An importer that supplies toy chains needs a foldable mini quadcopter for the Christmas season. The user is a child or a beginner who flies indoors or in a calm, dry garden, hits furniture often, and carries the craft in a coat pocket. It must hold its height by itself and send live pictures to a phone. A glow at the tail shows which way it is heading.

The shops sell spare rotors and batteries. The user must fit both without tools, and a flat battery must not end the afternoon. Nothing may need adjusting out of the box, and the arms must stay where the user puts them. The upper side is to be silver with a brighter accent at the tail.

The hand controller (2.4 GHz) and the USB battery charger already exist. The charger's plug has two 1.0 mm pins at 4 mm pitch, and a 0.6 mm temperature pin midway between them and 1.9 mm lower.

The maker moulds and assembles small toys. Its moulds open in one straight line, without side cores, and assembly is by hand.

| Target | Value |
|---|---|
| Yearly volume | 200,000 |
| Folded, with rotors | 85 × 85 × 32 mm at most |
| Ready to fly, over the rotor discs | 135 × 135 mm at most |
| Mass with battery | 50 g at most |
| Hover on one charge | 6 minutes |
| Power in hover, at 3.7 V | 11 W at most |
| Rotor speed at full throttle, at 3.7 V | 30,000 rpm |
| Control range | 50 m |
| Toy torque test (EN 71-1) on an arm, at either end of its travel | 0.34 N m |
| Force at the rotor to fold an arm | 2 N at most |
| Force to draw the battery | 10 N at most |

---

**What the brief asks of the craft**

1. **Energy sets the weight.** Six minutes at 11 W is 1.1 Wh, which is all that one 3.7 V cell of 0.3 Ah holds. That cell weighs 8 g. I design for 36 g in all, but adding up the pieces gives about 41 g, so I size the lift for 41 g, or 10.3 gf a rotor.

2. **Three loads matter at a fold.** In flight a rotor lifts at most about 0.18 N. In the toy test an arm is forced against its stop with 0.34 N m. The test is the greater of these two. The third, a knock into furniture, may exceed it, and has to be worked out for key and post and tried in crashes.

**Getting four rotors into a pocket**

3. **The arms swing flat, about vertical axes.** Arms fixed in the open position would leave the craft over 100 mm long or wide, however the blades are turned, against 85 allowed. Arms that fold upward would have lift working to fold them: 0.18 N × 17 mm = 3 mN m, which a latch must hold all the time. Folded downward from the same height, they would make the craft about 34 mm tall, against 32. About a vertical axis, only the motor's reaction of under 1 mN m tries to turn the arm.

4. **The arm is 17 mm long, on pivots 48.8 mm apart along and 47.6 mm across.** It opens to 51° from the long axis and swings 132° toward the waist. Folded, a front and a rear motor stand 14.8 mm apart, with 3 mm between the outermost points of their pods. Arms of 19 mm would touch.

5. **The body is waisted.** A folded pod's inner edge lies 18.1 mm from the centre line. Straight sides between shoulder and hip would lie about 19 mm out there and foul it.

6. **The propellers are 45 mm across, on the motor shafts.** A 35 mm propeller needs about 45/35 of the hover power, or 13 W. A 60 mm one, geared down, makes the folded craft about 87 mm wide. The 45 mm blades fold parallel, at 40° to the long axis, with about 3 mm between neighbours.

**Lift from a 6 mm motor**

7. **Four brushed coreless motors, 6 × 15 mm, are bought.** At 3.7 V I estimate that motor and propeller balance at 30,000 rpm, 0.75 mN m and 18 gf. Four give 72 gf, or 1.75 times 41 g. Hover takes 22,000 to 23,000 rpm and 0.4 mN m, inside the motor's rated 0.6. Full throttle lies above that rating but under the 1.0 mN m peak, so it is for short bursts. The firmware must limit them; no such limit is in the model yet.

8. **The propellers are polypropylene,** which bends when it strikes something. A blade of 0.09 g with its centre 12 mm out pulls 11 N at 30,000 rpm. Over a root of about 3 mm² that is 4 MPa. Edges are 0.55 mm thick, for fingers' sake. The bore is 0.05 mm under the 0.8 mm shaft, so a spare pushes on by hand.

**An arm that has to stay put and survive a wall**

9. **Each arm's root turns on a 3.5 mm post between two lugs.** One 1.4 × 5 screw clamps the upper lug to the post's top, not to the arm. Tightening it can't lock the arm, which keeps 0.2 mm of end play.

10. **A key at the post's foot stops the arm both ways.** With the arm open, 0.34 N m at a mean radius of 3.1 mm is 110 N on a face of 2.5 × 2.6 mm, or 17 MPa. The key's other end is trimmed to clear the detent's well. There the face is 1.6 mm wide and the pressure 30 MPa.

11. **A sprung finger holds the arm.** It is moulded with the lower body, 11.8 mm tall, and rubs on a track round the root. It clicks over a ridge 12° before each stop. I estimate 15 mN m to fold, or 0.9 N at the rotor. At the open stop the finger stays bent by 0.25 mm, so the hold that creep leaves it must be measured. A knock from the front pops a front arm out of its click. Friction from a tight screw would need adjusting; a separate spring would add four pieces.

12. **Arms are nylon in two halves, upper and lower.** Nylon is tough and slides well on the ABS post. The split leaves room for the motor and its leads without side cores. One design serves all four corners, because its ridges and lead slots are mirrored.

**Leads through a moving joint**

13. **The two leads run inside the arm and rise through a slot in the root into the hollow upper lug.** The slot faces the body over the whole swing, so the leads sway and don't wind round the boss. A slotted post grips them before the board, which keeps movement off the solder.

**A battery that a child can change**

14. **The cell sits in a welded ABS pack that slides in at the tail.** Charging inside the craft would ground it; with a second pack, charged meanwhile, a flat one doesn't end the afternoon. A loose pouch behind a hatch would put a soft cell in a child's hand. The pack carries a socket for the charger's plug, and the craft has the same plug. The low third pin lets it fit one way only.

15. **A tongue in the floor latches the pack.** It is 1.1 mm thick and bends 1.2 mm, 13 mm from its root: 1.5 × 1.1 × 1.2 / 13² = 1.2% strain. That is near the limit for ABS, so the latch needs a cycling test.

**Boards, air and sight**

16. **The flight board lies over the pack.** It carries the processor, receiver, motion sensor, barometer and motor switches. Open-cell foam over the barometer is there to keep draughts from upsetting the height hold, which has yet to be tuned and proved in flight. A 31 mm wire, a quarter wave at 2.4 GHz, is the aerial.

17. **The Wi-Fi board stands 4.7 mm clear of the nose's floor, over slots,** since it gives off up to 0.7 W. The camera looks through a closed window. Its live pictures have to be tried on a phone with the rotors running.

18. **The power button is a tongue cut in the canopy.** It needs no extra piece, and its pin stands 0.2 mm above the switch.

**How it is made**

- Canopy and lower body: ABS, injection moulded with a straight pull. Openings for lens, lamps and battery lie on the seam, so no side cores are needed. The canopy is sprayed silver.
- Rear trim: ABS, sprayed apart from the canopy, so the two colours need no masking along their joint. Tail inset: smoked polycarbonate over the tail lamp, whose glow through it must be checked in daylight. Both are staked.
- Arms and covers: nylon, 800,000 of each a year. The mould halves meet in the pod's cooling windows.
- Propellers: polypropylene, two of each hand.
- Battery halves: ABS, welded ultrasonically. Lens window: clear polycarbonate.
- Flight board: four layers, populated by machine. Foam: die cut.
- Bought: motors, screws, cell, plug and socket, switch, camera, Wi-Fi board and nose lamps.

**How it goes together**

1. Stake inset and trim to the canopy; press in the foam.
2. Press each motor up into its arm, lay the leads and snap on the cover.
3. Set the arms on their posts, with like motors on the diagonals.
4. Fit the Wi-Fi board, lamps, window and camera.
5. Screw down the flight board, press the leads into their posts and solder.
6. Fit the canopy and drive four screws.
7. Weld the pack and slide it in. Test the motors' directions, then press on the propellers.

For service, the propellers pull off and the pack slides out. Four screws free the canopy, and the leads stay with the lower body. A new motor must be soldered in.

**Check against the brief**

| Target | Verdict |
|---|---|
| 200,000 a year | Met in the choice of processes; not costed |
| Folded size | Met: about 75 × 77 × 28.3 mm against 85 × 85 × 32, once the guards are off and the blades are turned parallel |
| Open size | Met: 115 × 119 mm against 135 × 135 |
| Mass | Met: 36 g by design, about 41 g by adding up the pieces, or 42.5 g with guards, against 50 |
| 6 minutes | To be tested: 0.3 Ah / 2.8 A = 6.4 minutes, or 6.1 with 1.5 g of guards, with almost no reserve. That empties the cell; a tenth left in it makes 5.8 or 5.5 minutes, so the cell must grow or the craft get lighter |
| 11 W | To be tested: 2.8 A × 3.7 V = 10.4 W, from an estimated current without guards; 1.5 g of them makes it 10.4 × (42.5 / 41)^1.5 = 11 W, with nothing to spare until weight is saved |
| 30,000 rpm | To be tested; a freshly charged cell will drive it faster |
| 50 m | To be tested |
| 0.34 N m | To be tested: 17 MPa on the key when open, 30 when folded |
| 2 N to fold | To be tested: 0.9 N estimated |
| 10 N to draw the battery | To be tested, and likely missed: about 7 N estimated, but on a stiff root the tongue takes 6.4 N to bend, and its 45° ramp with friction of 0.3 makes that 6.4 × 1.3 / 0.7 = 12 N, before the pins' grip. The tongue must be longer, which also strains it less, or the ramp flatter |

I accept these weak spots:

- The blades must be turned by hand before folding.
- A folded arm's ridge stands 0.3 mm proud of its lug.
- The cell's 8 g lies 13 mm behind the centre, and camera and Wi-Fi board balance only about half of that. The rear motors work a little harder.

I don't accept these two misses, because they can hurt a child; both must change before release, and the model still lacks the guards and the cut-offs:

- The blades have no guards. Each rotor needs one that comes off by hand for folding, and whatever the four weigh beyond 1.5 g must be saved elsewhere in the craft. Only the pod, below the blades, can carry a ring round them. How the ring passes the blades on its way off, and how it clips to the pod and stays on in a knock, have to be worked out.
- A stalled rotor is cut off by firmware alone, and its motor can get hot enough to burn. Each motor needs a cut-off that works without firmware. A plain fuse won't do: blocked at 40% throttle, a motor draws about 0.4 × 2.75 A = 1.1 A, as much as a free one at full speed. What the cut-off senses instead, and where it trips, have to be worked out and tried on blocked motors.

design.py (build123d, millimetres) builds the pieces and their assembly, and ends with product, the parts list, where each made piece names the folder of its shop programs. Its other words: bodies: what moves as one, the first standing still; joins: how the copies of a body hold; joints: a tree, each at 0 in the pose drawn; holds_by: the pair that keeps a setting, or hand, or load; stops: copies that meet at the end of a range; followers: pushed along until they touch; cables: drawn only; order: each copy with the way it comes from, and how far; show: about six seconds of the product at work; set: formed after fitting; comes_out: pulls right out; limbs: a latch, tab or flap that bends as part of its piece; yearly: how many are made in a year; spec: the ratings, loads, sizes and flows of such a product; drives: what moves each axis; balances: it walks, flies, swims or balances. Part 1 of 2:

FILE: design.py
"""Foldable mini quadcopter with height hold and a Wi-Fi camera. The nose points to -x; it stands on its four pods."""
import functools
import math

from build123d import *


# ---- Axes
PIVOT_X, PIVOT_Y = 24.4, 23.8
ARM = 17  # pivot to motor
OPEN, FOLD = 51, 132  # an open arm's angle from the long axis, and its swing toward the waist
AJAR = 15
SEAM = 12.7  # shells, arms and pods all part at this height
SEAM_GAP = 0.1  # the shells seat on the pivot posts, not on their rims

# ---- Shells. Plans are half outlines from nose to tail: (x, y, corner radius)
WALL, TUB_WALL, RIB, ARM_WALL, PACK_WALL = 1.0, 1.1, 1.2, 0.9, 1.05
ROOT = 0.3  # how far a rib or boss is sunk into the wall that carries it
INSIDE_R = 0.25
SHELL_DRAFT, TUB_DRAFT, RIB_DRAFT, SHUT_OFF = 1.5, 2, 0.6, 3
NOSE_X, TUB_END = -40.3, 29.3
FRONT = [(NOSE_X, 12.4, 5), (-32.6, 18.4, 5), (-10.1, 17.3, 0.5), (-8.7, 15.4, 0.5)]
WAIST, HIP = (1, 13.55, 0.5), (13.1, 19.7, 0.6)
SPINE = [*FRONT, (26.4, 8.8, 3.6)]
TAIL = [(-1.5, 12.3, 0), HIP, (33.6, 16.4, 3.8), (34.9, 0, 120)]
TUB = [*FRONT, WAIST, HIP, (TUB_END, 17.1, 0.5)]
CHIN = [(NOSE_X, 9, 5), (-29.8, 18, 5), *TUB[2:]]  # the cheeks rake back toward the belly
CROWN_R = 55  # the canopy's arch across
CROWN = [(-42, 19), (-31, 21.8), (-19, 23.1), (-6, 23.5), (6, 23.3), (17, 22.4), (28, 20.8)]  # its ridge: (x, z)
CROWN_EDGE, NOSE_BLEND = 0.35, 1.5  # the crown's edge is a crease along the sides, and rolls off round the nose
NOSE_NOTCH = (13.9, 1.2, 0.9)  # in the canopy's rim at each corner of the nose: (y, width, height)
BELLY, BELLY_CHAMFER = 2.6, (1.2, 2.2)  # underside
FLOOR = BELLY + TUB_WALL

# ---- Tail deck, which carries the trim and the inset
DECK_X, DECK_Z, DECK_SLOPE = 18, 18.9, 4
DECK = Location((DECK_X, 0, DECK_Z), (0, DECK_SLOPE, 0))
INSET = [(9.6, 11.5, 0), (17.6, 15.5, 0.5), (30.5, 13.4, 2.8), (31.1, 0, 130)]
PANEL_T, PANEL_GAP, TRIM_EDGE = 1.0, 0.1, 0.5
DOME_R, DOME_X, DOME_RISE = 160, 19.5, 0.85  # the inset's top
VENT_W, VENT_Z, VENTS = 0.8, 16.5, [(32.5, 7.1), (31.8, 8.95), (32.3, 10.8)]  # each slot's inner end: (x, y)
TRIM_PEGS = [(9.5, 14.8), (9.5, -14.8), (27, 15.1), (27, -15.1), (32.2, 0)]
INSET_PEGS = [(18.5, 12.9), (18.5, -12.9), (28.7, 7.4), (28.7, -7.4)]
PEG_D, PEG_HOLE, PEG_HEAD_D, PEG_HEAD_T = 1.2, 1.4, 2.0, 0.6
TAIL_LIGHT_X, TAIL_LIGHT = 28.6, (3, 10)  # window in the deck, between the tail lamp below and the inset above

# ---- Power button
BUTTON_X, BUTTON_R, TONGUE_W, TONGUE_ROOT, SLOT_W = 6.7, 4.2, 6.1, 14.6, 0.5
RING_R, RING_GAP, RING_W, RING_DEPTH, TICK_L = 2.95, 50, 0.55, 0.2, 2.1  # the finger's ring on the pad
BUTTON_PIN_D, BUTTON_PIN_ROOT, BUTTON_GAP = 1.8, 22.7, 0.2
SWITCH_X, NECK_X, NECK_T = 4.7, 9.8, 0.9  # the pin stands ahead of the pad's centre and the neck is thinned: 4 N and 19 MPa at full stroke

# ---- Pivot lugs
LUG_R, LUG_CHAMFER = 4.8, 1.2
LUG_END_EDGE, LUG_WAIST_EDGE = 28.5, 39  # lean of its two straight edges
LUG_TOP, LUG_UNDER, LUG_ROOT_Y = 18.5, 15.6, 15.6
LOW_LUG_TOP, LOW_LUG_RIM = 8.9, 7.8
LOW_LUG_UNDER, LOW_LUG_CHAMFER = 6.7, 1.4  # the lower lug thickens under its rim
LUG_ROOF = 17.3  # the lug is hollow for the motor leads
JAMB = [(11.9, 16.5), (14.8, 16.5), (14.8, 19.7), (13.6, 19.5), (11.9, 17.3)]  # the pillar beside each front lug
JAMB_BEVEL = 0.9
SCREW_D, SCREW_L, HEAD_D, HEAD_H = 1.4, 5, 2.7, 1.15
SCREW_SEAT, COUNTERBORE_D, SCREW_HOLE = 17, 3.3, 1.7
PILOT_D, PILOT_DEPTH, CORE_D = 1.1, 5, 1.4
POST_D, POST_TOP, POST_PLAY = 3.5, 16.1, 0.2
SPIGOT_D, SPIGOT_H = 2.8, 0.7  # the post's top, which enters the canopy's boss
KEY_R, KEY_SPAN, KEY_H = 4.4, 70, 2.7  # the stop at the post's foot: 0.34 N m press it with 17 MPa when open and 30 when folded

# ---- Fold detent
# A finger rises from the floor beside each post. Its nose rubs on a track round the arm's root, clicks over a ridge and rests on its ramp.
# With the post's play taken up it is bent 0.15 on the track (1.4 mN m of drag), 0.25 at the open stop and 0.5 on the crest; 15 mN m fold the arm.
TRACK_R, TRACK_H, TRACK_LEAN = 4.8, 1.3, 4  # track and ridges lean as the bent finger does, so that it bears on a face
# The nose draws straight, so the track lies outside the root, and a folded arm's tallest ridge stands 0.3 proud of the lug
NOSE_AT, NOSE_LAND, NOSE_W, NOSE_LEAD, RIDGE_LAND, RAMP = 4.5, 0.4, 1.5, 0.4, 1, 40
CLICK = 12  # degrees from a ridge to the stop
FINGER_AT = OPEN + 180 + CLICK
RIDGES = [(180, 5.1), (180 + 2 * CLICK - FOLD, 5), (FOLD - 2 * CLICK - 180, 5)]  # (angle, crest's radius): open, folded left, folded right
FINGER_FOOT, FINGER_TIP = ((4.5, -0.9), (6.15, 2.7)), ((5.1, -0.78), (6.03, 2))  # corners, with x from the pivot toward the finger
FINGER_FOOT_R = 0.3
WELL_Y, WELL_EDGE = 20.3, 0.7
WELL = [(18.2, 15.7), (23.1, 13.2), (26.1, 19.1), (25.5, WELL_Y), (23.5, WELL_Y), (21.1, 21.5)]  # the finger's well, whose walls carry the lower lug

# ---- Arm, about its pivot with the pod on +x
END_PLAY = 0.1
ARM_TOP, ARM_UNDER = LUG_UNDER - END_PLAY, LOW_LUG_TOP + END_PLAY
ROOT_R, SLEEVE_R = 4.45, 2.4
ROOT_FLOOR = 3.4  # it roofs the stop key, so that no lead can fall beside it
BEAM = [(1, 3.75), (15, 2.55)]  # (x, half width)
BEAM_CHAMFER = 0.7
# The leads leave by one of two slots, which faces the body over the whole swing: they sway in the lug and never wind round its boss
LEAD_SLOT_AT, LEAD_SLOT_SPAN, LEAD_SLOT_W, LEAD_SLOT_EDGE = 135, 44, 1.05, 0.2
LEAD_R = (SLEEVE_R + ROOT_R - ARM_WALL) / 2
ARM_PEG_X, ARM_PEG_D, ARM_PEG_L, ARM_BOSS_D = 7.2, 1.0, 1.6, 2.6
POD_R, POD_TOP = 4.8, 20
POD_HEAD = [(POD_R, SEAM), (4.62, 16.5), (4.25, POD_TOP)]  # (radius, z)
POD_CUP = [(POD_R, SEAM), (4.65, 7.5), (4.35, 3)]
FOOT_R, FOOT_EDGE = 3.9, 0.8
LIP_R, POD_EDGE = 2.5, 0.4
WINDOW_W, WINDOW_IN, WINDOW_Z = 3.6, 3.75, 16.9
LOOP_W, LOOP_OUT, LOOP_Z = 5.4, 5.9, (13.6, 15.8)
HOOK_PLAY, BARB, HOOK_T, CATCH_Z = 0.1, 0.38, 0.7, LOOP_Z[1] + 0.12
HOOK_X, HOOK_W, HOOK_TOP = ARM + POD_R + 0.02, WINDOW_W - 2 * HOOK_PLAY, WINDOW_Z
DUCT_W, DUCT_OUT, DUCT_Z = 3.2, 5.1, 1.3  # the rib in which the leads climb

# ---- Motor 6 x 15 and propeller
MOTOR_D, MOTOR_L, SHAFT_D, SHAFT_OUT = 6, 15, 0.8, 5.6
MOTOR_TOP = POD_TOP - ARM_WALL
MOTOR_Z = MOTOR_TOP - MOTOR_L
MOTOR_PRESS, MOTOR_PEG_D, MOTOR_PEG_GAP, LEAD_Y = 0.1, 1.5, 0.25, 1.5
HUB_R, HUB_FOOT_R, HUB_Z, HUB_EQUATOR, HUB_BORE = 1.9, 1.55, 20.8, 26.4, 0.75
HUB_SEAT, HUB_WEB = MOTOR_TOP + SHAFT_OUT, 1  # the bore's floor seats on the shaft's end
# blade stations: (radius, half chord in plan, rise to the leading edge, z of mid chord, thickness)
BLADE = [(1, 1.1, 0.9, 25, 1.2), (3.5, 2.2, 1.25, 24.9, 1.05), (6.5, 2.95, 1.35, 24.9, 0.95), (10, 3.6, 1.25, 24.95, 0.9),
         (14, 3.95, 1, 25.05, 0.9), (17.3, 3.7, 0.75, 25.15, 0.9), (19.7, 3, 0.55, 25.2, 0.9), (21.3, 2.15, 0.38, 25.25, 0.9),
         (22.2, 1.3, 0.22, 25.3, 0.85), (22.6, 0.5, 0.08, 25.3, 0.75)]
BLADE_EDGE, CAMBER = 0.55, 0.04
LEAD_IN_POD = [(ARM, LEAD_Y, MOTOR_Z), (ARM - 0.2, LEAD_Y, MOTOR_Z - 0.9), (15.2, 1, 2.1), (13.8, 0.4, 3), (13.35, 0.3, 4.8), (13.35, 0.3, 9.4),
               (12.8, 0.3, 11.1)]  # the leads lie either side of the middle
LEAD_IN_BEAM = [(11, 0.7, 12.1), (ARM_PEG_X, 1.8, 12.9), (4.2, 1.9, 13.2)]  # from here on they lie one above the other
LEAD_IN_ROOT = [(44, 13.3), (70, 13.3), (100, 13.5), (124, 14.3)]  # (angle, z)
LEAD_PITCH, LEAD_FAN, LEAD_OUT_Z = 0.8, 7, ARM_TOP + 0.15  # they rise from the slot side by side, so many degrees from its middle

# ---- Flight board
BOARD_Z, BOARD_T = 13.8, 0.8
BOARD_TOP = BOARD_Z + BOARD_T
BOARD_X, BOARD_HALF, BOARD_CORNER, EAR_R = (-24.6, 18), 11.6, 1, 2.3
BOARD_TAIL, BOARD_TAIL_W = TAIL_LIGHT_X + 1.8, 5  # a tongue carries the tail lamp under its window
BOSS_X, BOSS_Y, BOSS_D, BOARD_PIN_D, BOARD_HOLE = (-12.5, 12), 13.5, 3.3, 1.3, 1.6
BOARD_SCREWS = [(BOSS_X[0], -BOSS_Y), (BOSS_X[1], BOSS_Y)]
BOARD_PINS = [(BOSS_X[0], BOSS_Y), (BOSS_X[1], -BOSS_Y)]
SWITCH, PLUNGER_D, SWITCH_H, SWITCH_STROKE = (3.2, 4.2, 1.7), 2, 2.5, 0.25
# Dry open-cell foam, with no adhesive, sticks in a socket of the canopy. It gives 1 over the barometer's lid, whose port breathes through it.
BAROMETER, FOAM_D, FOAM_T = (-1, 7.6), 6, 6
FOAM_GRIP, FOAM_SQUEEZE, FOAM_SOCKET_Z, FOAM_SOCKET_WALL = 0.3, 0.2, 18.2, 0.9
PLUG_X, PLUG, PIN_D, PIN_PITCH, PIN_Z, PIN_L, PLUG_HOLE = -16.2, (4, 8, 7), 1, 4, 9.6, 4, 1.2
SENSE_D, SENSE_Z, SENSE_L, SENSE_HOLE = 0.6, 7.7, 3.2, 0.8  # the thermistor's pin lies below the other two, so a plug fits one way only
PLUG_PLAY, PLUG_CRADLE_TOP, PLUG_CHEEK = 0.15, 12, 2.6  # a cradle in the tub backs the plug
WIRE_HOLE, FRONT_PADS_X = 0.6, BOARD_X[0] + 1.3
MOTOR_PADS = {(sx, sy): [(x, sy * 10.2), (x, sy * 8.4)] for sx, x in ((-1, -18.6), (1, 16.6)) for sy in (-1, 1)}  # plus, minus
WIFI_PADS = [(FRONT_PADS_X, y) for y in (-6.4, -4.7, -3)]  # supply, ground, data
LAMP_PADS = {sy: [(FRONT_PADS_X, sy * 10.1), (FRONT_PADS_X, sy * 8.4)] for sy in (-1, 1)}  # cathode, anode
AERIAL_PAD = (7, -8)
LEAD_D, COMB, COMB_L, COMB_TOP, COMB_SLOT = 0.55, (20, 14.2), 3.4, 16, (1, 1.3)  # four slotted posts pinch the motor leads
COMB_TURN = 45
LEAD_BOW = [(23, 18.2, 16.3), (23.1, 16.9, 16.1), (22.3, 15.9, 15.7)]  # slack between root and post; it starts opposite the middle of the slot's swing

# ---- Battery pack: only its end shows
PACK_X, PACK_HALF, PACK_Z, PACK_SEAM, PACK_TOP, PACK_PLAY = -13.8, 11.4, FLOOR, 6.3, 12.5, 0.25
PACK = [(PACK_X, PACK_HALF, 1.2), (30.1, PACK_HALF, 0.3), (30.1, 16.7, 0.5), (34.1, 16.1, 2.5), (35.2, 0, 120)]
PACK_FLOOR, PACK_EDGE, PACK_TONGUE = PACK_Z + PACK_WALL, 0.4, 0.5
PACK_LEAD = (1.2, 0.6, 3)  # the nose's shoulders ramp in under the claws: (run, drop, width)
BAY_HALF = PACK_HALF + PACK_PLAY
CELL_X, CELL, CELL_HEAD = -4.5, (35, 20, 6), (3, 18, 4)  # pouch 602035
CELL_PLAY = 0.6  # at each end; its room is 39.1 x 20.6 x 6.7, for a pouch at the top of its tolerance that swells a tenth
SOCKET_L, SOCKET_W, SOCKET_NOSE_W = 4.5, 8.8, 7
LATCH_ROOT, LATCH_X, LATCH_W, LATCH_SLOT = 13, 26, 16, 1  # a tongue in the tub's floor; its window's rear edge at LATCH_X
CATCH_W, CATCH_L, CATCH_H, CATCH_IN, CATCH_OUT = 5, 3.7, 1.2, 30, 45  # the pack's catch, and its ramps going in and coming out (about 7 N)
GRIPS, GRIP_W = [(29.8, 0.6), (31.7, 1.1), (33.6, 1.6)], 18  # ribs under the pack's head, by which a thumb draws it: (x, height)
STOP_Y, STOP_W, STOP_H = 7.5, 4, 2.5  # the pack's front stops
GUIDE_T, GUIDE_H = 1.1, 2  # the pack runs between two ribs from the mouth to the stops
CLAWS, CLAW_L, CLAW_REACH, CLAW_RAMP = (-9, 8.5), 4.6, 1.6, (0.6, 0.2)  # four claws hold it down on its way to the pins
CLAW_UNDER = PACK_TOP + 0.2  # the board lies on their backs
RAIL_X, RAIL_Y = (19.2, 30.5), 10.3  # the canopy's rails over the pack

# ---- Camera, nose lamps and Wi-Fi board
LENS_D, LENS_FLANGE_D, BARREL_D, LENS_PLAY = 6, 8, 3.8, 0.1
LENS_BACK = NOSE_X + 2.3
PANE_T, LENS_LEAD = 1.1, (0.2, 0.35)  # the window's pane, and the lead-in of its pocket: (width, depth)
CAMERA = (4, 6, 6)
LAMP_Y, LAMP_D, LAMP_L, LAMP_FLANGE, LAMP_LEG = 8, 3, 5.2, (3.8, 1), (0.5, 2.54, 4)  # T-1 lamps; legs: (width, pitch, clipped length)
LAMP_BACK = NOSE_X + 0.1 + LAMP_L  # each looks out of a notch in the seam, beside the lens
NOSE_HOLES = [(0, LENS_D), (-LAMP_Y, LAMP_D), (LAMP_Y, LAMP_D)]
WIFI_X, WIFI_Z, WIFI = -26.3, 8.4, (12, 22, 0.8)  # it stands clear of the floor, over slots; the air leaves by the arms' openings
WIFI_SCREWS = [(WIFI_X, -9), (WIFI_X, 9)]
WIFI_TOP = WIFI_Z + WIFI[2]
BELLY_VENT, BELLY_VENT_PITCH, BELLY_VENTS = (10.5, 1.5), 2.8, 5
BELLY_VENT_X = (WIFI_X, -8, 4)  # one grille under the Wi-Fi board and two under the cell

UP = (Align.CENTER, Align.CENTER, Align.MIN)
DOWN = (Align.CENTER, Align.CENTER, Align.MAX)
CORNERS = [(-1, -1), (-1, 1), (1, -1), (1, 1)]
PIVOTS = [(sx * PIVOT_X, sy * PIVOT_Y) for sx, sy in CORNERS]
CORES = [(*spot, top - WALL) for spots, top in ((PIVOTS, POST_TOP - PILOT_DEPTH), (BOARD_SCREWS, BOARD_Z - PILOT_DEPTH), (BOARD_PINS, BOARD_Z - WALL))
         for spot in spots]  # posts and bosses are cored from below, up to z


def tan(degrees):
    return math.tan(math.radians(degrees))


def polar(radius, degrees):
    return Vector(radius, 0).rotate(Axis.Z, degrees)


def plan(half, inset=0.0, z=0.0):
    """The face inside a half outline and its mirror image, moved in by inset, at height z."""
    corners = [(x, -y, r) for x, y, r in half if y] + half[::-1]
    points, spots = [Vector(x, y) for x, y, _ in corners], []
    for k, (_, _, r) in enumerate(corners):
        a, b = (points[k] - points[k - 1]).normalized(), (points[(k + 1) % len(points)] - points[k]).normalized()
        inward = (a + b).rotate(Axis.Z, 90) / (1 + a.dot(b))
        spots.append((points[k] + inward * inset, r and max(r - math.copysign(1, a.cross(b).Z) * inset, min(r, 0.6))))
    with BuildSketch() as face:
        Polygon(*(p for p, _ in spots), align=None)
        for p, r in spots:
            if r:
                fillet(face.vertices().sort_by_distance(p)[0], r)
    return face.face().moved(Location((0, 0, z)))


def sector(inner, outer, middle, span, z):
    """Part of a ring about z."""
    ends = [middle - span / 2, middle, middle + span / 2]
    with BuildSketch() as face:
        with BuildLine():
            a = ThreePointArc(*(polar(outer, e) for e in ends))
            b = ThreePointArc(*(polar(inner, e) for e in ends))
            Line(a @ 0, b @ 0)
            Line(a @ 1, b @ 1)
        make_face()
    face = face.face()
    return (face if face.normal_at().Z > 0 else -face).moved(Location((0, 0, z)))


def rib(x, y, length, width, start, end, angle=0, draft=RIB_DRAFT):
    """A rib, or the steel of a notch, that thins from its root at z = start to length x width at z = end."""
    grow = 2 * abs(end - start) * tan(draft)
    with BuildPart() as part:
        for z, more in ((start, grow), (end, 0)):
            with BuildSketch(Plane.XY.offset(z)):
                with Locations((x, y)):
                    Rectangle(length + more, width + more, rotation=angle)
        loft(ruled=True)
    return part.part


def pin(x, y, d, start, end):
    """A round boss or core pin that thins from its root at z = start to d at z = end."""
    way = Plane((x, y, start), z_dir=(0, 0, end - start))
    return Solid.make_cone(d / 2 + abs(end - start) * tan(RIB_DRAFT), d / 2, abs(end - start), way)


def block(*levels):
    """A solid through rectangles at (z, one corner, the opposite corner)."""
    with BuildPart() as part:
        for z, (x0, y0), (x1, y1) in levels:
            with BuildSketch(Plane((x0, y0, z))):
                Rectangle(x1 - x0, y1 - y0, align=(Align.MIN, Align.MIN))
        loft(ruled=True)
    return part.part


def grown(corners, by):
    (x0, y0), (x1, y1) = corners
    return (x0 - by, y0 - by), (x1 + by, y1 + by)


def tooth(crest, land, base):
    """The plan of a detent's ridge, from its crest at x = crest along both ramps to x = base."""
    half = land / 2 + abs(base - crest) / tan(RAMP)
    with BuildSketch() as outline:
        Polygon((crest, -land / 2), (crest, land / 2), (base, half), (base, -half), align=None)
    return outline.sketch


def sides(shape):
    return [shape, shape.mirror(Plane.XZ)]


def four(shape):
    return [*sides(shape), *sides(shape.mirror(Plane.YZ))]


def lug_plan(inset, z):
    """The rear right lug's outline, which runs on into the body."""
    pivot, r, root = Vector(PIVOT_X, PIVOT_Y), LUG_R - inset, LUG_ROOT_Y - inset
    a, b = pivot + polar(r, -LUG_END_EDGE), pivot + polar(r, 180 - LUG_WAIST_EDGE)
    with BuildSketch() as face:
        with BuildLine():
            ThreePointArc(a, pivot + polar(r, OPEN), b)
            Polyline(b, (b.X - (b.Y - root) * tan(LUG_WAIST_EDGE), root), (a.X - (a.Y - root) * tan(LUG_END_EDGE), root), a)
        make_face()
    face = face.face()
    return (face if face.normal_at().Z > 0 else -face).moved(Location((0, 0, z)))


def lug_body(*levels):
    """A lug lofted through (inset, z) levels."""
    return Solid.make_loft([lug_plan(*level).outer_wire() for level in levels], ruled=True)


def jamb(low, high, bevel=0.0):
    """The pillar beside the front right lug; with bevel, its top rises by so much toward the wall."""
    with BuildPart() as part:
        with BuildSketch(Plane.XY.offset(low)):
            Polygon(*JAMB, align=None)
        extrude(amount=high + bevel - low, taper=RIB_DRAFT)
        if bevel:
            chamfer(part.edges().group_by(Axis.Z)[-1].sort_by_distance((0, PIVOT_Y, high))[:2], bevel)
    return part.part.mirror(Plane.YZ)


@functools.cache
def crown(drop=0.0):
    """All that lies under the canopy's arched top, lowered by drop."""
    half = 22
    sag = CROWN_R - math.sqrt(CROWN_R**2 - half**2)
    with BuildPart() as part:
        for x, z in CROWN:
            with BuildSketch(Plane.YZ.offset(x)):
                with BuildLine():
                    arch = ThreePointArc((-half, z - drop - sag), (0, z - drop), (half, z - drop - sag))
                    Polyline(arch @ 1, (half, 0), (-half, 0), arch @ 0)
                make_face()
        loft()
    return part.part


def nose_blend():
    """A body that rounds the crown's edge at the nose; it runs on past the shoulders, where the blend fades out."""
    (x0, y0, r), (x1, y1, _) = FRONT[:2]
    flare = (y1 + 3 - y0) / (y1 - y0)
    with BuildPart() as part:
        extrude(plan([(x0, y0, r), (x0 + (x1 - x0) * flare, y1 + 3, r), (CROWN[-1][0] - 0.5, y1 + 3, r)], -0.03, SEAM), amount=14, taper=SHELL_DRAFT)
        add(crown(-0.03), mode=Mode.INTERSECT)
        fillet(part.faces().sort_by(Axis.Z)[-1].edges(), NOSE_BLEND)
        with Locations((0, 0, SEAM)):
            Box(2 * CROWN[-1][0], 2 * y1, 14, align=(Align.MIN, Align.CENTER, Align.MIN))
    return part.part


@functools.cache
def canopy_body(wall=0.0):
    """The canopy as one solid; with wall, the room under it."""
    low = SEAM + SEAM_GAP / 2 - 2 * bool(wall)
    inset = wall + (low - SEAM) * tan(SHELL_DRAFT)
    with BuildPart() as tail:
        extrude(plan(TAIL, inset, low), amount=11, taper=SHELL_DRAFT)
        split(bisect_by=Plane(DECK).offset(-wall), keep=Keep.BOTTOM)
    with BuildPart() as body:
        extrude(plan(SPINE, inset, low), amount=14, taper=SHELL_DRAFT)
        add(crown(wall * 1.05), mode=Mode.INTERSECT)
        fillet(body.faces().sort_by(Axis.Z)[-1].edges(), INSIDE_R if wall else CROWN_EDGE)
        if not wall:
            add(nose_blend(), mode=Mode.INTERSECT)
        add(tail.part)
    return body.part


def on_deck(x, y):
    """Where a point of the plan lies on the deck."""
    return DECK * Location((x - DECK_X, y, 0))


def make_canopy():
    with BuildPart() as canopy:
        add(canopy_body())
        add(four(lug_body((0, LUG_UNDER), (0, LUG_TOP - LUG_CHAMFER), (LUG_CHAMFER, LUG_TOP))))
        add(sides(jamb(SEAM + SEAM_GAP / 2, LUG_TOP - LUG_CHAMFER - 0.2, JAMB_BEVEL)))
        with BuildPart(mode=Mode.SUBTRACT):  # the rear lugs end at the trim
            extrude(plan(TAIL, 0.1, SEAM), amount=8)
            split(bisect_by=Plane(DECK), keep=Keep.TOP)
            add(canopy_body(), mode=Mode.SUBTRACT)
            add(Pos(0, 0, 20) * Box(80, 30, 20), mode=Mode.SUBTRACT)
        add(canopy_body(WALL), mode=Mode.SUBTRACT)
        # hollow lugs, open to the room, each with a boss that seats on its post
        add(four(lug_body((WALL - 0.05, SEAM - 1), (WALL, LUG_ROOF - 0.5), (WALL + 0.5, LUG_ROOF))), mode=Mode.SUBTRACT)
        with GridLocations(2 * PIVOT_X, 2 * PIVOT_Y, 2, 2):
            with Locations((0, 0, LUG_UNDER)):
                Cylinder(SLEEVE_R, LUG_ROOF + 0.3 - LUG_UNDER, align=UP)
                Cone((SPIGOT_D + POST_PLAY) / 2 + 0.2, (SPIGOT_D + POST_PLAY) / 2, POST_TOP - LUG_UNDER, align=UP, mode=Mode.SUBTRACT)
            with Locations((0, 0, LUG_TOP)):
                CounterBoreHole(SCREW_HOLE / 2, COUNTERBORE_D / 2, LUG_TOP - SCREW_SEAT, 3)
        # power button: keyhole slot with round ends, thinned neck, finger ring, pin
        with BuildSketch(Plane.XY.offset(LUG_TOP)):
            with Locations((BUTTON_X, 0)):
                Circle(BUTTON_R + SLOT_W)
                Rectangle(TONGUE_ROOT - SLOT_W / 2 - BUTTON_X, TONGUE_W + 2 * SLOT_W, align=(Align.MIN, Align.CENTER))
                Circle(BUTTON_R, mode=Mode.SUBTRACT)
                Rectangle(TONGUE_ROOT, TONGUE_W, align=(Align.MIN, Align.CENTER), mode=Mode.SUBTRACT)
            with Locations(*((TONGUE_ROOT - SLOT_W / 2, s * (TONGUE_W + SLOT_W) / 2) for s in (-1, 1))):
                Circle(SLOT_W / 2)
        extrude(amount=6, mode=Mode.SUBTRACT)
        with BuildPart(mode=Mode.SUBTRACT):
            with Locations((NECK_X, 0, LUG_TOP)):
                Box(TONGUE_ROOT + WALL - NECK_X, TONGUE_W + SLOT_W, 6, align=(Align.MIN, Align.CENTER, Align.MIN))
            add(crown(NECK_T), mode=Mode.INTERSECT)
        with BuildPart(mode=Mode.SUBTRACT):
            with BuildSketch(Plane((BUTTON_X, 0, LUG_TOP))):
                SlotArc(Edge.make_circle(RING_R, start_angle=RING_GAP - 180, end_angle=180 - RING_GAP), RING_W)
                with Locations(((TICK_L - RING_W) / 2 - RING_R, 0)):
                    SlotOverall(TICK_L, RING_W)
            extrude(amount=6)
            add(crown(RING_DEPTH), mode=Mode.SUBTRACT)
        add(pin(SWITCH_X, 0, BUTTON_PIN_D, BUTTON_PIN_ROOT, BOARD_TOP + SWITCH_H + BUTTON_GAP))
        with BuildPart():  # the foam's socket, with a rib across it for a seat
            add(pin(*BAROMETER, FOAM_D - FOAM_GRIP + 2 * FOAM_SOCKET_WALL, BUTTON_PIN_ROOT + 1, FOAM_SOCKET_Z))
            with Locations(Plane((*BAROMETER, FOAM_SOCKET_Z), z_dir=(0, 0, -1))):
                CounterSinkHole((FOAM_D - FOAM_GRIP) / 2, FOAM_D / 2 + 0.1, FOAM_T, 60)
            add(rib(*BAROMETER, FOAM_D, FOAM_SOCKET_WALL, BUTTON_PIN_ROOT + 1, BOARD_TOP + FOAM_T - FOAM_SQUEEZE))
            add(crown(WALL / 2), mode=Mode.INTERSECT)
        # rails over the battery, and the deck's holes
        with BuildPart():
            add(sides(rib(sum(RAIL_X) / 2, RAIL_Y, RAIL_X[1] - RAIL_X[0], WALL, DECK_Z, PACK_TOP + PACK_PLAY)))
            split(bisect_by=Plane(DECK).offset(-WALL / 2), keep=Keep.BOTTOM)
        with Locations(*(on_deck(x, y).position for x, y in TRIM_PEGS + INSET_PEGS)):
            Cylinder(PEG_HOLE / 2, 2 * WALL + 0.3, mode=Mode.SUBTRACT)
        with Locations(on_deck(TAIL_LIGHT_X, 0).position):
            Box(*TAIL_LIGHT, 3 * WALL, mode=Mode.SUBTRACT)
        extrude(vents(0, VENT_Z), amount=3, mode=Mode.SUBTRACT)
        add(nose_holes(), mode=Mode.SUBTRACT)
        add(sides(nose_notch()), mode=Mode.SUBTRACT)
    return canopy.part


def vents(origin, z):
    with BuildSketch(Plane.XY.offset(z)) as slots:
        with Locations(*((x - origin + 3, s * y) for x, y in VENTS for s in (-1, 1))):
            SlotOverall(6, VENT_W)
    return slots.sketch


def nose_holes():
    """The openings for lens and lamps, half in each shell."""
    return [Solid.make_cylinder(d / 2 + LENS_PLAY, 2.6, Plane((NOSE_X - 0.5, y, SEAM), z_dir=(1, 0, 0))) for y, d in NOSE_HOLES]


def nose_notch(more=0.0):
    y, width, height = NOSE_NOTCH
    return rib(NOSE_X + 2.3, y, 3.6, width + 2 * more, SEAM - 0.5, SEAM + height + more, angle=-35, draft=SHUT_OFF)


def deck_plan(half, inset):
    """A plan in the frame of the deck, at the size that the drafted walls have there."""
    return plan(half, inset + (DECK_Z - SEAM) * tan(SHELL_DRAFT)).moved(Location((-DECK_X, 0, 0)))


def pegs(spots, staked):
    """Pegs through the deck, staked flat or as moulded (the same volume)."""
    with BuildPart() as part:
        with Locations(*((x - DECK_X, y, 0) for x, y in spots)):
            Cylinder(PEG_D / 2, WALL + (0 if staked else PEG_HEAD_T * (PEG_HEAD_D / PEG_D) ** 2), align=DOWN)
            if staked:
                with Locations((0, 0, -WALL)):
                    Cylinder(PEG_HEAD_D / 2, PEG_HEAD_T, align=DOWN)
    return part.part


def make_rear_trim(staked=True):
    with BuildPart() as trim:
        extrude(deck_plan(TAIL, 0.1), amount=PANEL_T)
        fillet(trim.faces().sort_by(Axis.Z)[-1].edges(), TRIM_EDGE)
        with BuildSketch():
            add(deck_plan(SPINE, -PANEL_GAP - 0.05))
            add(deck_plan(INSET, -PANEL_GAP - 0.15))
            with Locations((WAIST[0] + 1.2 - DECK_X, 0)):
                Rectangle(10, 40, align=(Align.MAX, Align.CENTER))
            add(vents(DECK_X, 0))
        extrude(amount=PANEL_T, mode=Mode.SUBTRACT)
        add(pegs(TRIM_PEGS, staked))
    return trim.part


def make_tail_inset(staked=True):
    with BuildPart() as inset:
        with BuildSketch():
            add(deck_plan(INSET, -0.15))
            add(deck_plan(SPINE, -PANEL_GAP - 0.05), mode=Mode.SUBTRACT)
            with Locations((INSET[0][0] + 1.8 - DECK_X, 0)):
                Rectangle(10, 40, align=(Align.MAX, Align.CENTER), mode=Mode.SUBTRACT)
        extrude(amount=2 * PANEL_T)
        with Locations(Location((DOME_X - DECK_X, 0, PANEL_T + DOME_RISE - DOME_R), (0, 90, 180))):
            Sphere(DOME_R, mode=Mode.INTERSECT)
        add(pegs(INSET_PEGS, staked))
    return inset.part


@functools.cache
def tub_body(wall=0.0):
    """The lower body as one solid; with wall, the room in it."""
    top = SEAM - SEAM_GAP / 2 + 0.1 * bool(wall)
    knee = BELLY + BELLY_CHAMFER[1] + wall / 3
    at = lambda z: wall + (SEAM - z) * tan(TUB_DRAFT)
    levels = [(CHIN, at(knee) + BELLY_CHAMFER[0] - wall / 2, BELLY + wall), (CHIN, at(knee), knee), (TUB, at(top), top)]
    return Solid.make_loft([plan(*level).outer_wire() for level in levels], ruled=True)


def finger_frame():
    """At the rear right pivot, x toward the detent finger."""
    return Location((PIVOT_X, PIVOT_Y, 0), (0, 0, FINGER_AT))


def well_body(*levels):
    """The rear right finger's well lofted through (margin, z) levels."""
    with BuildPart() as part:
        for margin, z in levels:
            with BuildSketch(Plane.XY.offset(z)) as level:
                Polygon(*WELL, align=None)
                offset(amount=margin, kind=Kind.INTERSECTION)
                fillet(level.vertices(), INSIDE_R + max(margin, 0))
        loft(ruled=True)
    return part.part


def well(wall=0.0):
    """The room in the well; with wall, its outside."""
    at = lambda z: (wall - (LOW_LUG_TOP - z) * tan(RIB_DRAFT), z)
    if not wall:
        return well_body(at(FLOOR), at(LOW_LUG_TOP + 0.1))
    knee = at(BELLY + WELL_EDGE)
    return well_body((knee[0] - WELL_EDGE, BELLY), knee, at(LOW_LUG_RIM + ROOT))


def pivot_fittings():
    """Detent finger, post and stop key of the rear right pivot."""
    with BuildPart() as finger:
        add(block((FLOOR, *FINGER_FOOT), (ARM_TOP, *FINGER_TIP)))
        for z, lead in ((FLOOR, (FLOOR - ARM_TOP) * tan(RIB_DRAFT)), (ARM_TOP - NOSE_LEAD, 0), (ARM_TOP, NOSE_LEAD)):
            flank = [(NOSE_AT + lead, NOSE_LAND / 2), (NOSE_AT + lead + (NOSE_W - NOSE_LAND) / 2 * tan(RAMP), NOSE_W / 2), (FINGER_TIP[1][0] - ROOT, NOSE_W / 2)]
            with BuildSketch(Plane.XY.offset(z)):
                Polygon(*((x, -y) for x, y in flank), *flank[::-1], align=None)
        loft(ruled=True)
        foot = grown(FINGER_FOOT, FINGER_FOOT_R)  # a flared foot eases the root
        add(block((FLOOR - ROOT, *foot), (FLOOR, *foot), (FLOOR + 3 * FINGER_FOOT_R, *grown(FINGER_FOOT, -FINGER_FOOT_R / 2))))
    with BuildPart() as post:
        extrude(sector(1, KEY_R, 180 + OPEN + FOLD / 2, KEY_SPAN, LOW_LUG_TOP - ROOT), amount=KEY_H + ROOT, taper=RIB_DRAFT)
        split(bisect_by=Plane((0, WELL_Y + 0.05 - PIVOT_Y, LOW_LUG_TOP), z_dir=(0, -1, tan(RIB_DRAFT))), keep=Keep.BOTTOM)
        add(pin(0, 0, POST_D - 0.1, LOW_LUG_TOP - ROOT, POST_TOP - SPIGOT_H))
        chamfer(post.edges().group_by(Axis.Z)[-1], 0.25)
        add(pin(0, 0, SPIGOT_D, POST_TOP - SPIGOT_H, POST_TOP))
        chamfer(post.edges().group_by(Axis.Z)[-1], 0.1)
    return finger.part.moved(finger_frame()), post.part.moved(Location((PIVOT_X, PIVOT_Y, 0)))


def under_claw(x):
    """The room under a claw, down through its window in the floor."""
    low, (run, rise), end = BELLY - 1, CLAW_RAMP, x + CLAW_L / 2
    reach = lambda z: 0.03 + (CLAW_UNDER + rise - z) * tan(SHUT_OFF)
    with BuildPart() as room:
        add(block(*((z, (x - CLAW_L / 2 - reach(z), BAY_HALF - CLAW_REACH - reach(z)), (end + reach(z), BAY_HALF + (CLAW_UNDER - z) * tan(RIB_DRAFT))) for z in (low, CLAW_UNDER + rise))))
        with BuildSketch(Plane.XZ):
            Polygon((x - CLAW_L, low), (x + CLAW_L, low), (x + CLAW_L, CLAW_UNDER + rise), (end, CLAW_UNDER + rise), (end - run, CLAW_UNDER), (x - CLAW_L, CLAW_UNDER), align=None)
        extrude(amount=2 * BAY_HALF, both=True, mode=Mode.INTERSECT)
    return room.part


def lamp_seat():
    """The right nose lamp's saddle, and the stop behind its flange."""
    flange_d, flange_t = LAMP_FLANGE
    with BuildPart() as seat:
        add(rib(LAMP_BACK - flange_t - RIB / 2 - 0.05, LAMP_Y, RIB, LAMP_D + 2, FLOOR - ROOT, SEAM - 0.4))
        add(rib(LAMP_BACK, LAMP_Y, 2 * flange_t + RIB, RIB, FLOOR - ROOT, SEAM - 0.8))
        add(tub_body(TUB_WALL / 2), mode=Mode.INTERSECT)
        with Locations(Plane((LAMP_BACK + 0.05, LAMP_Y, SEAM), z_dir=(-1, 0, 0))):
            Cylinder(flange_d / 2 + 0.1, flange_t + 0.1, align=UP, mode=Mode.SUBTRACT)
            Cylinder(LAMP_D / 2 + 0.02, LAMP_L, align=UP, mode=Mode.SUBTRACT)
    return seat.part


def make_lower_body():
    rim = SEAM - SEAM_GAP / 2
    with BuildPart() as tub:
        add(tub_body())
        add(four(lug_body((LOW_LUG_CHAMFER, LOW_LUG_UNDER), (0, LOW_LUG_RIM), (0, LOW_LUG_TOP))))
        add(four(well(WALL - 0.05)))
        add(sides(jamb(SEAM + SEAM_GAP / 2, 2 * SEAM - LOW_LUG_RIM).mirror(Plane.XY.offset(SEAM))))
        add(tub_body(TUB_WALL), mode=Mode.SUBTRACT)
        add(four(lug_body((WALL, LOW_LUG_TOP), (WALL - 0.05, SEAM + 1))), mode=Mode.SUBTRACT)
        add(four(well()), mode=Mode.SUBTRACT)
        add([copy for fitting in pivot_fittings() for copy in four(fitting)])
        # battery bay: guides, the board's bosses, mouth, claws, front stops, the plug's cradle and the latch tongue
        with BuildPart():
            add(sides(rib((BOSS_X[0] + TUB_END) / 2, BAY_HALF + GUIDE_T / 2 + 0.03, TUB_END - BOSS_X[0], GUIDE_T, FLOOR - ROOT, FLOOR + GUIDE_H)))
            for x in BOSS_X:
                add(sides(rib(x, BOSS_Y + 4, RIB, 6, FLOOR - ROOT, SEAM - 2)))
            add(tub_body(TUB_WALL / 2), mode=Mode.INTERSECT)
        for x in BOSS_X:
            add(sides(pin(x, BOSS_Y, BOSS_D, FLOOR - ROOT, BOARD_Z)))
        add(rib(TUB_END, 0, 6, 2 * BAY_HALF, SEAM + 1, FLOOR, draft=SHUT_OFF), mode=Mode.SUBTRACT)
        with Locations((TUB_END - 1.55, 0, FLOOR)):  # a square lip where the floor would run out to an edge
            Box(2, 2 * BAY_HALF, 2, align=(Align.MIN, Align.CENTER, Align.MAX), mode=Mode.SUBTRACT)
        for x in CLAWS:
            add(sides(rib(x, BAY_HALF + (RIB - CLAW_REACH) / 2, CLAW_L, CLAW_REACH + RIB, FLOOR - ROOT, BOARD_Z)))
            add(sides(under_claw(x)), mode=Mode.SUBTRACT)
        add(sides(rib(PACK_X - RIB / 2 - 0.05, STOP_Y, RIB, STOP_W, FLOOR - ROOT, FLOOR + STOP_H)))
        back, side = PLUG_X - (PLUG[0] + WALL) / 2 - PLUG_PLAY, (PLUG[1] + WALL) / 2 + 2 * PLUG_PLAY
        add(rib(back, 0, WALL, 2 * side + WALL, FLOOR - ROOT, PLUG_CRADLE_TOP))
        add(sides(rib(back + PLUG_CHEEK / 2, side, PLUG_CHEEK, WALL, FLOOR - ROOT, PLUG_CRADLE_TOP - 2)))
        with BuildSketch(Plane.XY.offset(BELLY - 1)):
            with Locations(*(((LATCH_ROOT + TUB_END) / 2, s * (LATCH_W + LATCH_SLOT) / 2) for s in (-1, 1))):
                SlotOverall(TUB_END - LATCH_ROOT, LATCH_SLOT)
            with Locations((LATCH_X, 0)):
                RectangleRounded(CATCH_L + 2 * PACK_PLAY, CATCH_W + 4 * PACK_PLAY, 0.3, align=(Align.MAX, Align.CENTER))
            with Locations(*((x, 0) for x in BELLY_VENT_X)), GridLocations(0, BELLY_VENT_PITCH, 1, BELLY_VENTS):
                SlotOverall(*BELLY_VENT)
        extrude(amount=TUB_WALL + 1.5, mode=Mode.SUBTRACT)
        # camera cradle, lamp seats, the Wi-Fi board's bosses and the leads' posts
        back = LENS_BACK + CAMERA[0] + RIB / 2 + 0.1
        add(rib(back, 0, RIB, CAMERA[1] + 2 * RIB, FLOOR - ROOT, rim))
        add(sides(rib(back - 1.5, (CAMERA[1] + RIB) / 2 + 0.1, 3, RIB, FLOOR - ROOT, rim - 0.5)))
        add(rib(back - 1.5, 0, 3, RIB, FLOOR - ROOT, SEAM - CAMERA[2] / 2))
        add(sides(lamp_seat()))
        add(nose_holes(), mode=Mode.SUBTRACT)
        add([pin(x, y, BOSS_D, FLOOR - ROOT, WIFI_Z) for x, y in WIFI_SCREWS])
        add(four(rib(*COMB, WALL, COMB_L, FLOOR - ROOT, COMB_TOP, COMB_TURN) - rib(*COMB, 2 * RIB, COMB_SLOT[0], COMB_TOP + 1, COMB_TOP - COMB_SLOT[1], COMB_TURN)))
        # the board's pins, pilot holes, and cores from below
        with Locations(*((x, y, BOARD_Z) for x, y in BOARD_PINS)):
            Cone(BOARD_PIN_D / 2 + 0.05, BOARD_PIN_D / 2 - 0.1, 1.6, align=UP)
        for spots, z in ((PIVOTS, POST_TOP), (BOARD_SCREWS, BOARD_Z), (WIFI_SCREWS, WIFI_Z)):
            add([pin(x, y, PILOT_D - 0.06, z, max(z - PILOT_DEPTH, FLOOR - 0.1)) for x, y in spots], mode=Mode.SUBTRACT)
            with Locations(*((x, y, z) for x, y in spots)):
                Cone(PILOT_D / 2 - 0.05, SCREW_D / 2 + 0.05, 0.35, align=DOWN, mode=Mode.SUBTRACT)
        add([pin(x, y, CORE_D, BELLY - 0.1, z) for x, y, z in CORES], mode=Mode.SUBTRACT)
    return tub.part


def beam(top, wall=0.0):
    """The arm's beam from the seam to z = top; with wall, the room in it."""
    way = math.copysign(1, top - SEAM)
    low, top, edge = SEAM - way * bool(wall), top - way * wall, BEAM_CHAMFER - 0.55 * wall
    with BuildPart() as part:
        for x, half in BEAM:
            foot, knee = half - wall - (low - SEAM) * way * tan(SHELL_DRAFT), half - wall - (abs(top - SEAM) - edge) * tan(SHELL_DRAFT)
            side = [(foot, low), (knee, top - way * edge), (knee - edge, top)]
            with BuildSketch(Plane.YZ.offset(x)):
                Polygon(*side, *((-y, z) for y, z in side[::-1]), align=None)
        loft(ruled=True)
    return part.part


def pod_head(wall=0.0):
    """The pod above the seam, about the motor's axis; with wall, the room in it."""
    curve = [(r - wall, z) for r, z in POD_HEAD[:2]] + [(POD_HEAD[2][0] - 0.85 * wall, POD_TOP - wall)]
    low = SEAM - bool(wall)
    with BuildPart() as part:
        with BuildSketch(Plane.XZ) as profile:
            with BuildLine():
                ThreePointArc(*curve)
                Polyline(curve[2], (0, curve[2][1]), (0, low), *([(curve[0][0], low)] if wall else []), curve[0])
            make_face()
            if not wall:
                fillet(profile.vertices().sort_by_distance((curve[2][0], curve[2][1], 0))[0], POD_EDGE)
        revolve(axis=Axis.Z)
    return part.part.rotate(Axis.Z, 20).moved(Location((ARM, 0, 0)))


def pod_cup(wall=0.0):
    """The pod below the seam; with wall, the room in it."""
    curve = [(r - wall * 1.02, z) for r, z in POD_CUP]
    high, foot = SEAM + bool(wall), (FOOT_R - 0.85 * wall, wall)
    with BuildPart() as part:
        with BuildSketch(Plane.XZ) as profile:
            with BuildLine():
                ThreePointArc(*curve)
                Polyline(curve[2], foot, (0, wall), (0, high), *([(curve[0][0], high)] if wall else []), curve[0])
            make_face()
            fillet(profile.vertices().sort_by_distance((*foot, 0))[0], FOOT_EDGE - wall / 2)
        revolve(axis=Axis.Z)
    return part.part.rotate(Axis.Z, 20).moved(Location((ARM, 0, 0)))


def motor_ribs(body, low, high, bore):
    """Four ribs between the pod's wall and the motor, with a lead-in at the seam."""
    mouth, far = sorted((low, high), key=lambda z: abs(z - SEAM))
    lead = mouth + math.copysign(0.8, far - mouth)
    with BuildPart() as part:
        for angle in (45, 135):
            add(rib(ARM, 0, 2 * POD_R, ARM_WALL, far, mouth, angle))
        add(body, mode=Mode.INTERSECT)
        with BuildSketch(Plane.XZ):
            with Locations((ARM, 0)):
                Polygon((0, mouth), (bore / 2 + 0.4, mouth), (bore / 2, lead), (bore / 2, far), (0, far), align=None)
        revolve(axis=Axis((ARM, 0, 0), (0, 0, 1)), mode=Mode.SUBTRACT)
    return part.part


def window_cone():
    """Where the mould's halves meet in the pod's windows."""
    top = POD_TOP + 1
    with BuildPart() as part:
        with BuildSketch(Plane.XZ):
            Polygon((0, SEAM), (WINDOW_IN, SEAM), (WINDOW_IN, WINDOW_Z), (WINDOW_IN - (top - WINDOW_Z) * tan(SHUT_OFF), top), (0, top), align=None)
        revolve(axis=Axis.Z)
    return part.part.rotate(Axis.Z, 45).moved(Location((ARM, 0, 0)))


def make_arm():
    with BuildPart() as arm:
        add(beam(ARM_TOP))
        add(pod_head())
        with Locations((0, 0, SEAM)):
            Cylinder(ROOT_R, ARM_TOP - SEAM, align=UP)
        with BuildSketch(Plane((ARM, 0, LOOP_Z[0]))):  # the loop that takes the cover's hook
            Circle(LOOP_OUT)
            Rectangle(LOOP_OUT + 1, LOOP_W, align=(Align.MIN, Align.CENTER), mode=Mode.INTERSECT)
        extrude(amount=LOOP_Z[1] - LOOP_Z[0])
        add(beam(ARM_TOP, ARM_WALL), mode=Mode.SUBTRACT)
        add(pod_head(ARM_WALL), mode=Mode.SUBTRACT)
        with Locations((0, 0, SEAM)):
            Cylinder(ROOT_R - ARM_WALL, ARM_TOP - ARM_WALL - SEAM, align=UP, mode=Mode.SUBTRACT)
        with Locations((HOOK_X + HOOK_PLAY, 0, SEAM)):
            Box(2, WINDOW_W, WINDOW_Z + 0.5 - SEAM, align=(Align.MAX, Align.CENTER, Align.MIN), mode=Mode.SUBTRACT)
        # root: sleeve, lead slots, the detent's track and ridges
        add(pin(0, 0, 2 * SLEEVE_R, ARM_TOP - 0.2, ARM_UNDER + ROOT_FLOOR))
        add(pin(0, 0, POST_D + POST_PLAY - 0.1, ARM_UNDER, ARM_TOP + 0.1), mode=Mode.SUBTRACT)
        with BuildSketch(Plane.XY.offset(ARM_TOP)):
            for at in (-LEAD_SLOT_AT, LEAD_SLOT_AT):
                SlotArc(Edge.make_circle(LEAD_R, start_angle=at - LEAD_SLOT_SPAN / 2, end_angle=at + LEAD_SLOT_SPAN / 2), LEAD_SLOT_W)
        extrude(amount=-ARM_WALL - 0.1, mode=Mode.SUBTRACT)
        chamfer([e for e in arm.edges(Select.LAST) if abs(e.bounding_box().min.Z - ARM_TOP) < 0.01 and abs((e @ 0.5 - Vector(0, 0, ARM_TOP)).length - LEAD_R) < LEAD_SLOT_W * 0.6], LEAD_SLOT_EDGE)
        extrude(sector(ROOT_R - ROOT, TRACK_R, 180, 360 - 2 * RIDGES[1][0], ARM_TOP), amount=-TRACK_H, taper=TRACK_LEAN)
        for angle, crest in RIDGES:
            extrude(Location((0, 0, ARM_TOP), (0, 0, angle)) * tooth(crest, RIDGE_LAND, ROOT_R - 1.5 * ROOT), amount=TRACK_H, dir=(0, 0, -1), taper=TRACK_LEAN)
        add(pin(ARM_PEG_X, 0, ARM_BOSS_D - 0.6, ARM_TOP - 0.5, SEAM))
        with Locations((ARM_PEG_X, 0, SEAM)):
            Cone(ARM_PEG_D / 2 - 0.08, ARM_PEG_D / 2, ARM_PEG_L, align=DOWN)
        # pod: motor seat, lip, four windows
        add(motor_ribs(pod_head(ARM_WALL / 2), SEAM + 0.3, MOTOR_TOP + 0.2, MOTOR_D - MOTOR_PRESS))
        with Locations((ARM, 0, POD_TOP)):
            Hole(LIP_R, 2)
        for start, end, mode in ((WINDOW_Z, POD_TOP, Mode.SUBTRACT), (ARM_TOP - 0.5, MOTOR_TOP, Mode.INTERSECT)):  # from above outside, from below inside
            with BuildPart(mode=Mode.SUBTRACT):
                with BuildSketch(Plane((ARM, 0, start))):
                    Rectangle(2 * POD_R, WINDOW_W)
                    Rectangle(WINDOW_W, 2 * POD_R)
                extrude(amount=end - start)
                add(window_cone(), mode=mode)
    return arm.part


def duct(wall=0.0):
    """The rib on the pod's inner side in which the leads climb; with wall, the channel in it."""
    return rib(ARM - (DUCT_OUT - wall + 1) / 2, 0, DUCT_OUT - wall - 1, DUCT_W - 2 * wall, SEAM - 1.5 + wall, DUCT_Z + wall)

def make_arm_cover():
    with BuildPart() as cover:
        add(beam(ARM_UNDER))
        add(pod_cup())
        add(duct())
        add(pin(0, 0, 2 * ROOT_R - 0.08, SEAM, ARM_UNDER))
        add(beam(ARM_UNDER, ARM_WALL), mode=Mode.SUBTRACT)
        add(pod_cup(ARM_WALL), mode=Mode.SUBTRACT)
        add(duct(ARM_WALL), mode=Mode.SUBTRACT)
        add(pin(0, 0, 2 * (ROOT_R - ARM_WALL) - 0.08, SEAM + 0.1, ARM_UNDER + ROOT_FLOOR), mode=Mode.SUBTRACT)
        # root: floor with the bearing hole, cut away below where the stop key runs; it rides on the key's top
        add(pin(0, 0, 2 * ROOT_R - 1, ARM_UNDER + 0.5, ARM_UNDER + ROOT_FLOOR))
        add(pin(0, 0, POST_D + POST_PLAY, LOW_LUG_TOP, SEAM), mode=Mode.SUBTRACT)
        extrude(sector(1, LUG_R, 180, FOLD + KEY_SPAN, LOW_LUG_TOP - ROOT), amount=KEY_H + END_PLAY + ROOT, taper=RIB_DRAFT, mode=Mode.SUBTRACT)
        add(pin(ARM_PEG_X, 0, ARM_BOSS_D, ARM_UNDER + 0.5, SEAM))
        with Locations((ARM_PEG_X, 0, SEAM)):
            CounterSinkHole(ARM_PEG_D / 2 + 0.05, ARM_PEG_D / 2 + 0.2, ARM_PEG_L + 0.8, 60)
        # pod: ribs round the motor, the peg under it, the hook
        add(motor_ribs(pod_cup(ARM_WALL / 2), MOTOR_Z - 3, SEAM - 0.3, MOTOR_D + 0.2))
        add(pin(ARM, 0, MOTOR_PEG_D, 0.5, MOTOR_Z - MOTOR_PEG_GAP))
        with BuildSketch(Plane.XZ):
            x, barb = HOOK_X, HOOK_X + HOOK_PLAY + BARB
            Polygon((x - ARM_WALL, SEAM - 1.5), (x - 0.5, SEAM - 1.5), (x - 0.5, SEAM), (x, SEAM), (x, CATCH_Z), (barb, CATCH_Z), (barb, CATCH_Z + 0.2),
                    (x - 0.1, HOOK_TOP), (x - HOOK_T, HOOK_TOP), align=None)
        extrude(amount=HOOK_W / 2, both=True)
    return cover.part


def blade_section(radius, half, rise, z, thick, hand):
    """A cambered section across the blade; the leading edge is the high one."""
    lead, trail = Vector(hand * half, z + rise), Vector(-hand * half, z - rise)
    lean = math.hypot(half, rise) / half
    middle, up = Vector(0, z + CAMBER * 2 * half * lean), Vector(0, lean / 2)
    with BuildSketch(Plane.YZ.offset(radius)) as section:
        with BuildLine():
            back = Spline(trail + up * BLADE_EDGE, middle + up * thick, lead + up * BLADE_EDGE)
            face = Spline(lead - up * BLADE_EDGE, middle - up * thick, trail - up * BLADE_EDGE)
            Line(back @ 1, face @ 0)
            Line(face @ 1, back @ 0)
        make_face()
    return section.sketch


def propeller(hand):
    """hand 1 turns anticlockwise seen from above, -1 clockwise."""
    with BuildPart() as blade:
        loft([blade_section(*station, hand) for station in BLADE])
    with BuildPart() as prop:
        with BuildSketch(Plane.XZ):
            with BuildLine():
                dome = CenterArc((0, HUB_EQUATOR), HUB_R, 0, 90)
                Polyline(dome @ 1, (0, HUB_Z), (HUB_FOOT_R, HUB_Z), dome @ 0)
            make_face()
        revolve(axis=Axis.Z)
        with PolarLocations(0, 2):
            add(blade.part)
        with Locations(Plane((0, 0, HUB_Z), z_dir=(0, 0, -1))):
            CounterSinkHole(HUB_BORE / 2, HUB_BORE / 2 + 0.2, HUB_SEAT - HUB_Z, 60)
        add(pin(0, 0, HUB_BORE - 0.05, HUB_EQUATOR + HUB_R, HUB_SEAT + HUB_WEB), mode=Mode.SUBTRACT)
    return prop.part


def make_propeller_ccw():
    return propeller(1)


def make_propeller_cw():
    return propeller(-1)


def make_lens_window():
    """About its axis z, the outer face at z = 0 and the flange above. The camera's barrel sits in a blind pocket behind a flat pane."""
    depth, pocket = LENS_BACK - NOSE_X, BARREL_D / 2 + LENS_PLAY
    with BuildPart() as window:
        Cylinder(LENS_D / 2, depth, align=UP)
        chamfer(window.edges().group_by(Axis.Z)[0], 0.2)
        with Locations((0, 0, depth)):
            Cylinder(LENS_FLANGE_D / 2, WALL, align=DOWN)
            Hole(pocket, depth - PANE_T)
            Cone(pocket, pocket + LENS_LEAD[0], LENS_LEAD[1], align=DOWN, mode=Mode.SUBTRACT)
    return window.part


def pack_half(end, wall=0.0):
    """One half of the pack from its seam to z = end; with wall, the room in it."""
    way = math.copysign(1, end - PACK_SEAM)
    with BuildPart() as half:
        loft([plan(PACK, wall - bool(wall) * tan(RIB_DRAFT), PACK_SEAM - way * bool(wall)),
              plan(PACK, wall + (abs(end - PACK_SEAM) - wall) * tan(RIB_DRAFT), end - way * wall)], ruled=True)
        edges = half.edges().group_by(Axis.Z)[-1 if way > 0 else 0]
        fillet(edges, INSIDE_R if wall else PACK_EDGE)
    return half.part


def socket_notch(more=0.0):
    return rib(PACK_X + 0.3, 0, 2, SOCKET_NOSE_W + 0.2 + 2 * more, PACK_SEAM - 1, PACK_TOP - PACK_WALL - 0.3 + more, draft=SHUT_OFF)


def make_battery_case():
    with BuildPart() as case:
        add(pack_half(PACK_TOP))
        add(pack_half(PACK_TOP, PACK_WALL), mode=Mode.SUBTRACT)
        extrude(plan(PACK, PACK_WALL - PACK_TONGUE - 0.03, PACK_SEAM), amount=PACK_TONGUE, mode=Mode.SUBTRACT)  # step for the base's tongue
        add(socket_notch(), mode=Mode.SUBTRACT)
        run, drop, width = PACK_LEAD
        with BuildSketch(*(Plane.XZ.offset(s * PACK_HALF) for s in (-1, 1))):
            Polygon((PACK_X, PACK_TOP - drop), (PACK_X + run, PACK_TOP), (PACK_X, PACK_TOP), align=None)
        extrude(amount=width, both=True, mode=Mode.SUBTRACT)
    return case.part


def make_battery_base():
    inside = PACK_HALF - PACK_WALL - 0.1
    with BuildPart() as base:
        add(pack_half(PACK_Z))
        with BuildPart():  # the tongue that locates the case and melts into its step
            extrude(plan(PACK, PACK_WALL - PACK_TONGUE, PACK_SEAM), amount=PACK_TONGUE)
            add(socket_notch(), mode=Mode.SUBTRACT)
        add(pack_half(PACK_Z, PACK_WALL), mode=Mode.SUBTRACT)
        # partitions behind the cell and behind the socket, and the socket's cheeks
        add(rib(CELL_X + CELL[0] + CELL_PLAY + PACK_WALL / 2, 0, PACK_WALL, 2 * inside - 2.4, PACK_FLOOR - ROOT, PACK_SEAM + 1.5))
        add(rib(PACK_X + SOCKET_L + PACK_WALL / 2 + 0.1, 0, PACK_WALL, SOCKET_W + 2, PACK_FLOOR - ROOT, PACK_TOP - PACK_WALL - 0.3))
        add(sides(rib(PACK_X + PACK_WALL + 2.4, (SOCKET_W + RIB) / 2 + 0.15, 2.4, RIB, PACK_FLOOR - ROOT, PACK_SEAM + 1)))
        with BuildSketch(Plane.XZ):  # the catch that drops into the latch's window
            with Locations((LATCH_X, PACK_Z)):
                Polygon((0, ROOT), (-CATCH_L, ROOT), (-CATCH_L, 0), (CATCH_H / tan(CATCH_IN) - CATCH_L, -CATCH_H), (-CATCH_H / tan(CATCH_OUT), -CATCH_H), (0, 0), align=None)
        extrude(amount=CATCH_W / 2, both=True)
        add([rib(x, 0, PACK_WALL - 0.1, GRIP_W, PACK_Z + ROOT, PACK_Z - height, draft=SHUT_OFF) for x, height in GRIPS])
    return base.part


def board_holes():
    """(x, y, diameter) of all that is drilled."""
    wires = [*(p for pads in MOTOR_PADS.values() for p in pads), *(p for pads in LAMP_PADS.values() for p in pads), *WIFI_PADS, AERIAL_PAD]
    return [*((*p, BOARD_HOLE) for p in BOARD_SCREWS + BOARD_PINS), *((PLUG_X, s * PIN_PITCH / 2, PLUG_HOLE) for s in (-1, 1)), (PLUG_X, 0, SENSE_HOLE),
            *((*p, WIRE_HOLE) for p in wires)]


def board_plan():
    with BuildSketch() as outline:
        with Locations((sum(BOARD_X) / 2, 0)):
            RectangleRounded(BOARD_X[1] - BOARD_X[0], 2 * BOARD_HALF, BOARD_CORNER)
        with Locations(*((x, 0) for x in BOSS_X)):
            SlotCenterToCenter(2 * BOSS_Y, 2 * EAR_R, rotation=90)
        fillet([v for v in outline.vertices() if abs(abs(v.Y) - BOARD_HALF) < 0.01 and min(abs(v.X - x) for x in BOSS_X) < EAR_R + 0.01], BOARD_CORNER)
        Rectangle(BOARD_TAIL, BOARD_TAIL_W, align=(Align.MIN, Align.CENTER))
        fillet([v for v in outline.vertices() if abs(abs(v.Y) - BOARD_TAIL_W / 2) < 0.01], BOARD_CORNER)
    return outline.sketch


def make_flight_board():
    with BuildPart() as board:
        extrude(board_plan(), amount=BOARD_T)
        for x, y, d in board_holes():
            with Locations((x, y, BOARD_T)):
                Hole(d / 2)
    return board.part


def make_barometer_foam():
    with BuildPart() as foam:
        Cylinder(FOAM_D / 2, FOAM_T, align=UP)
    return foam.part
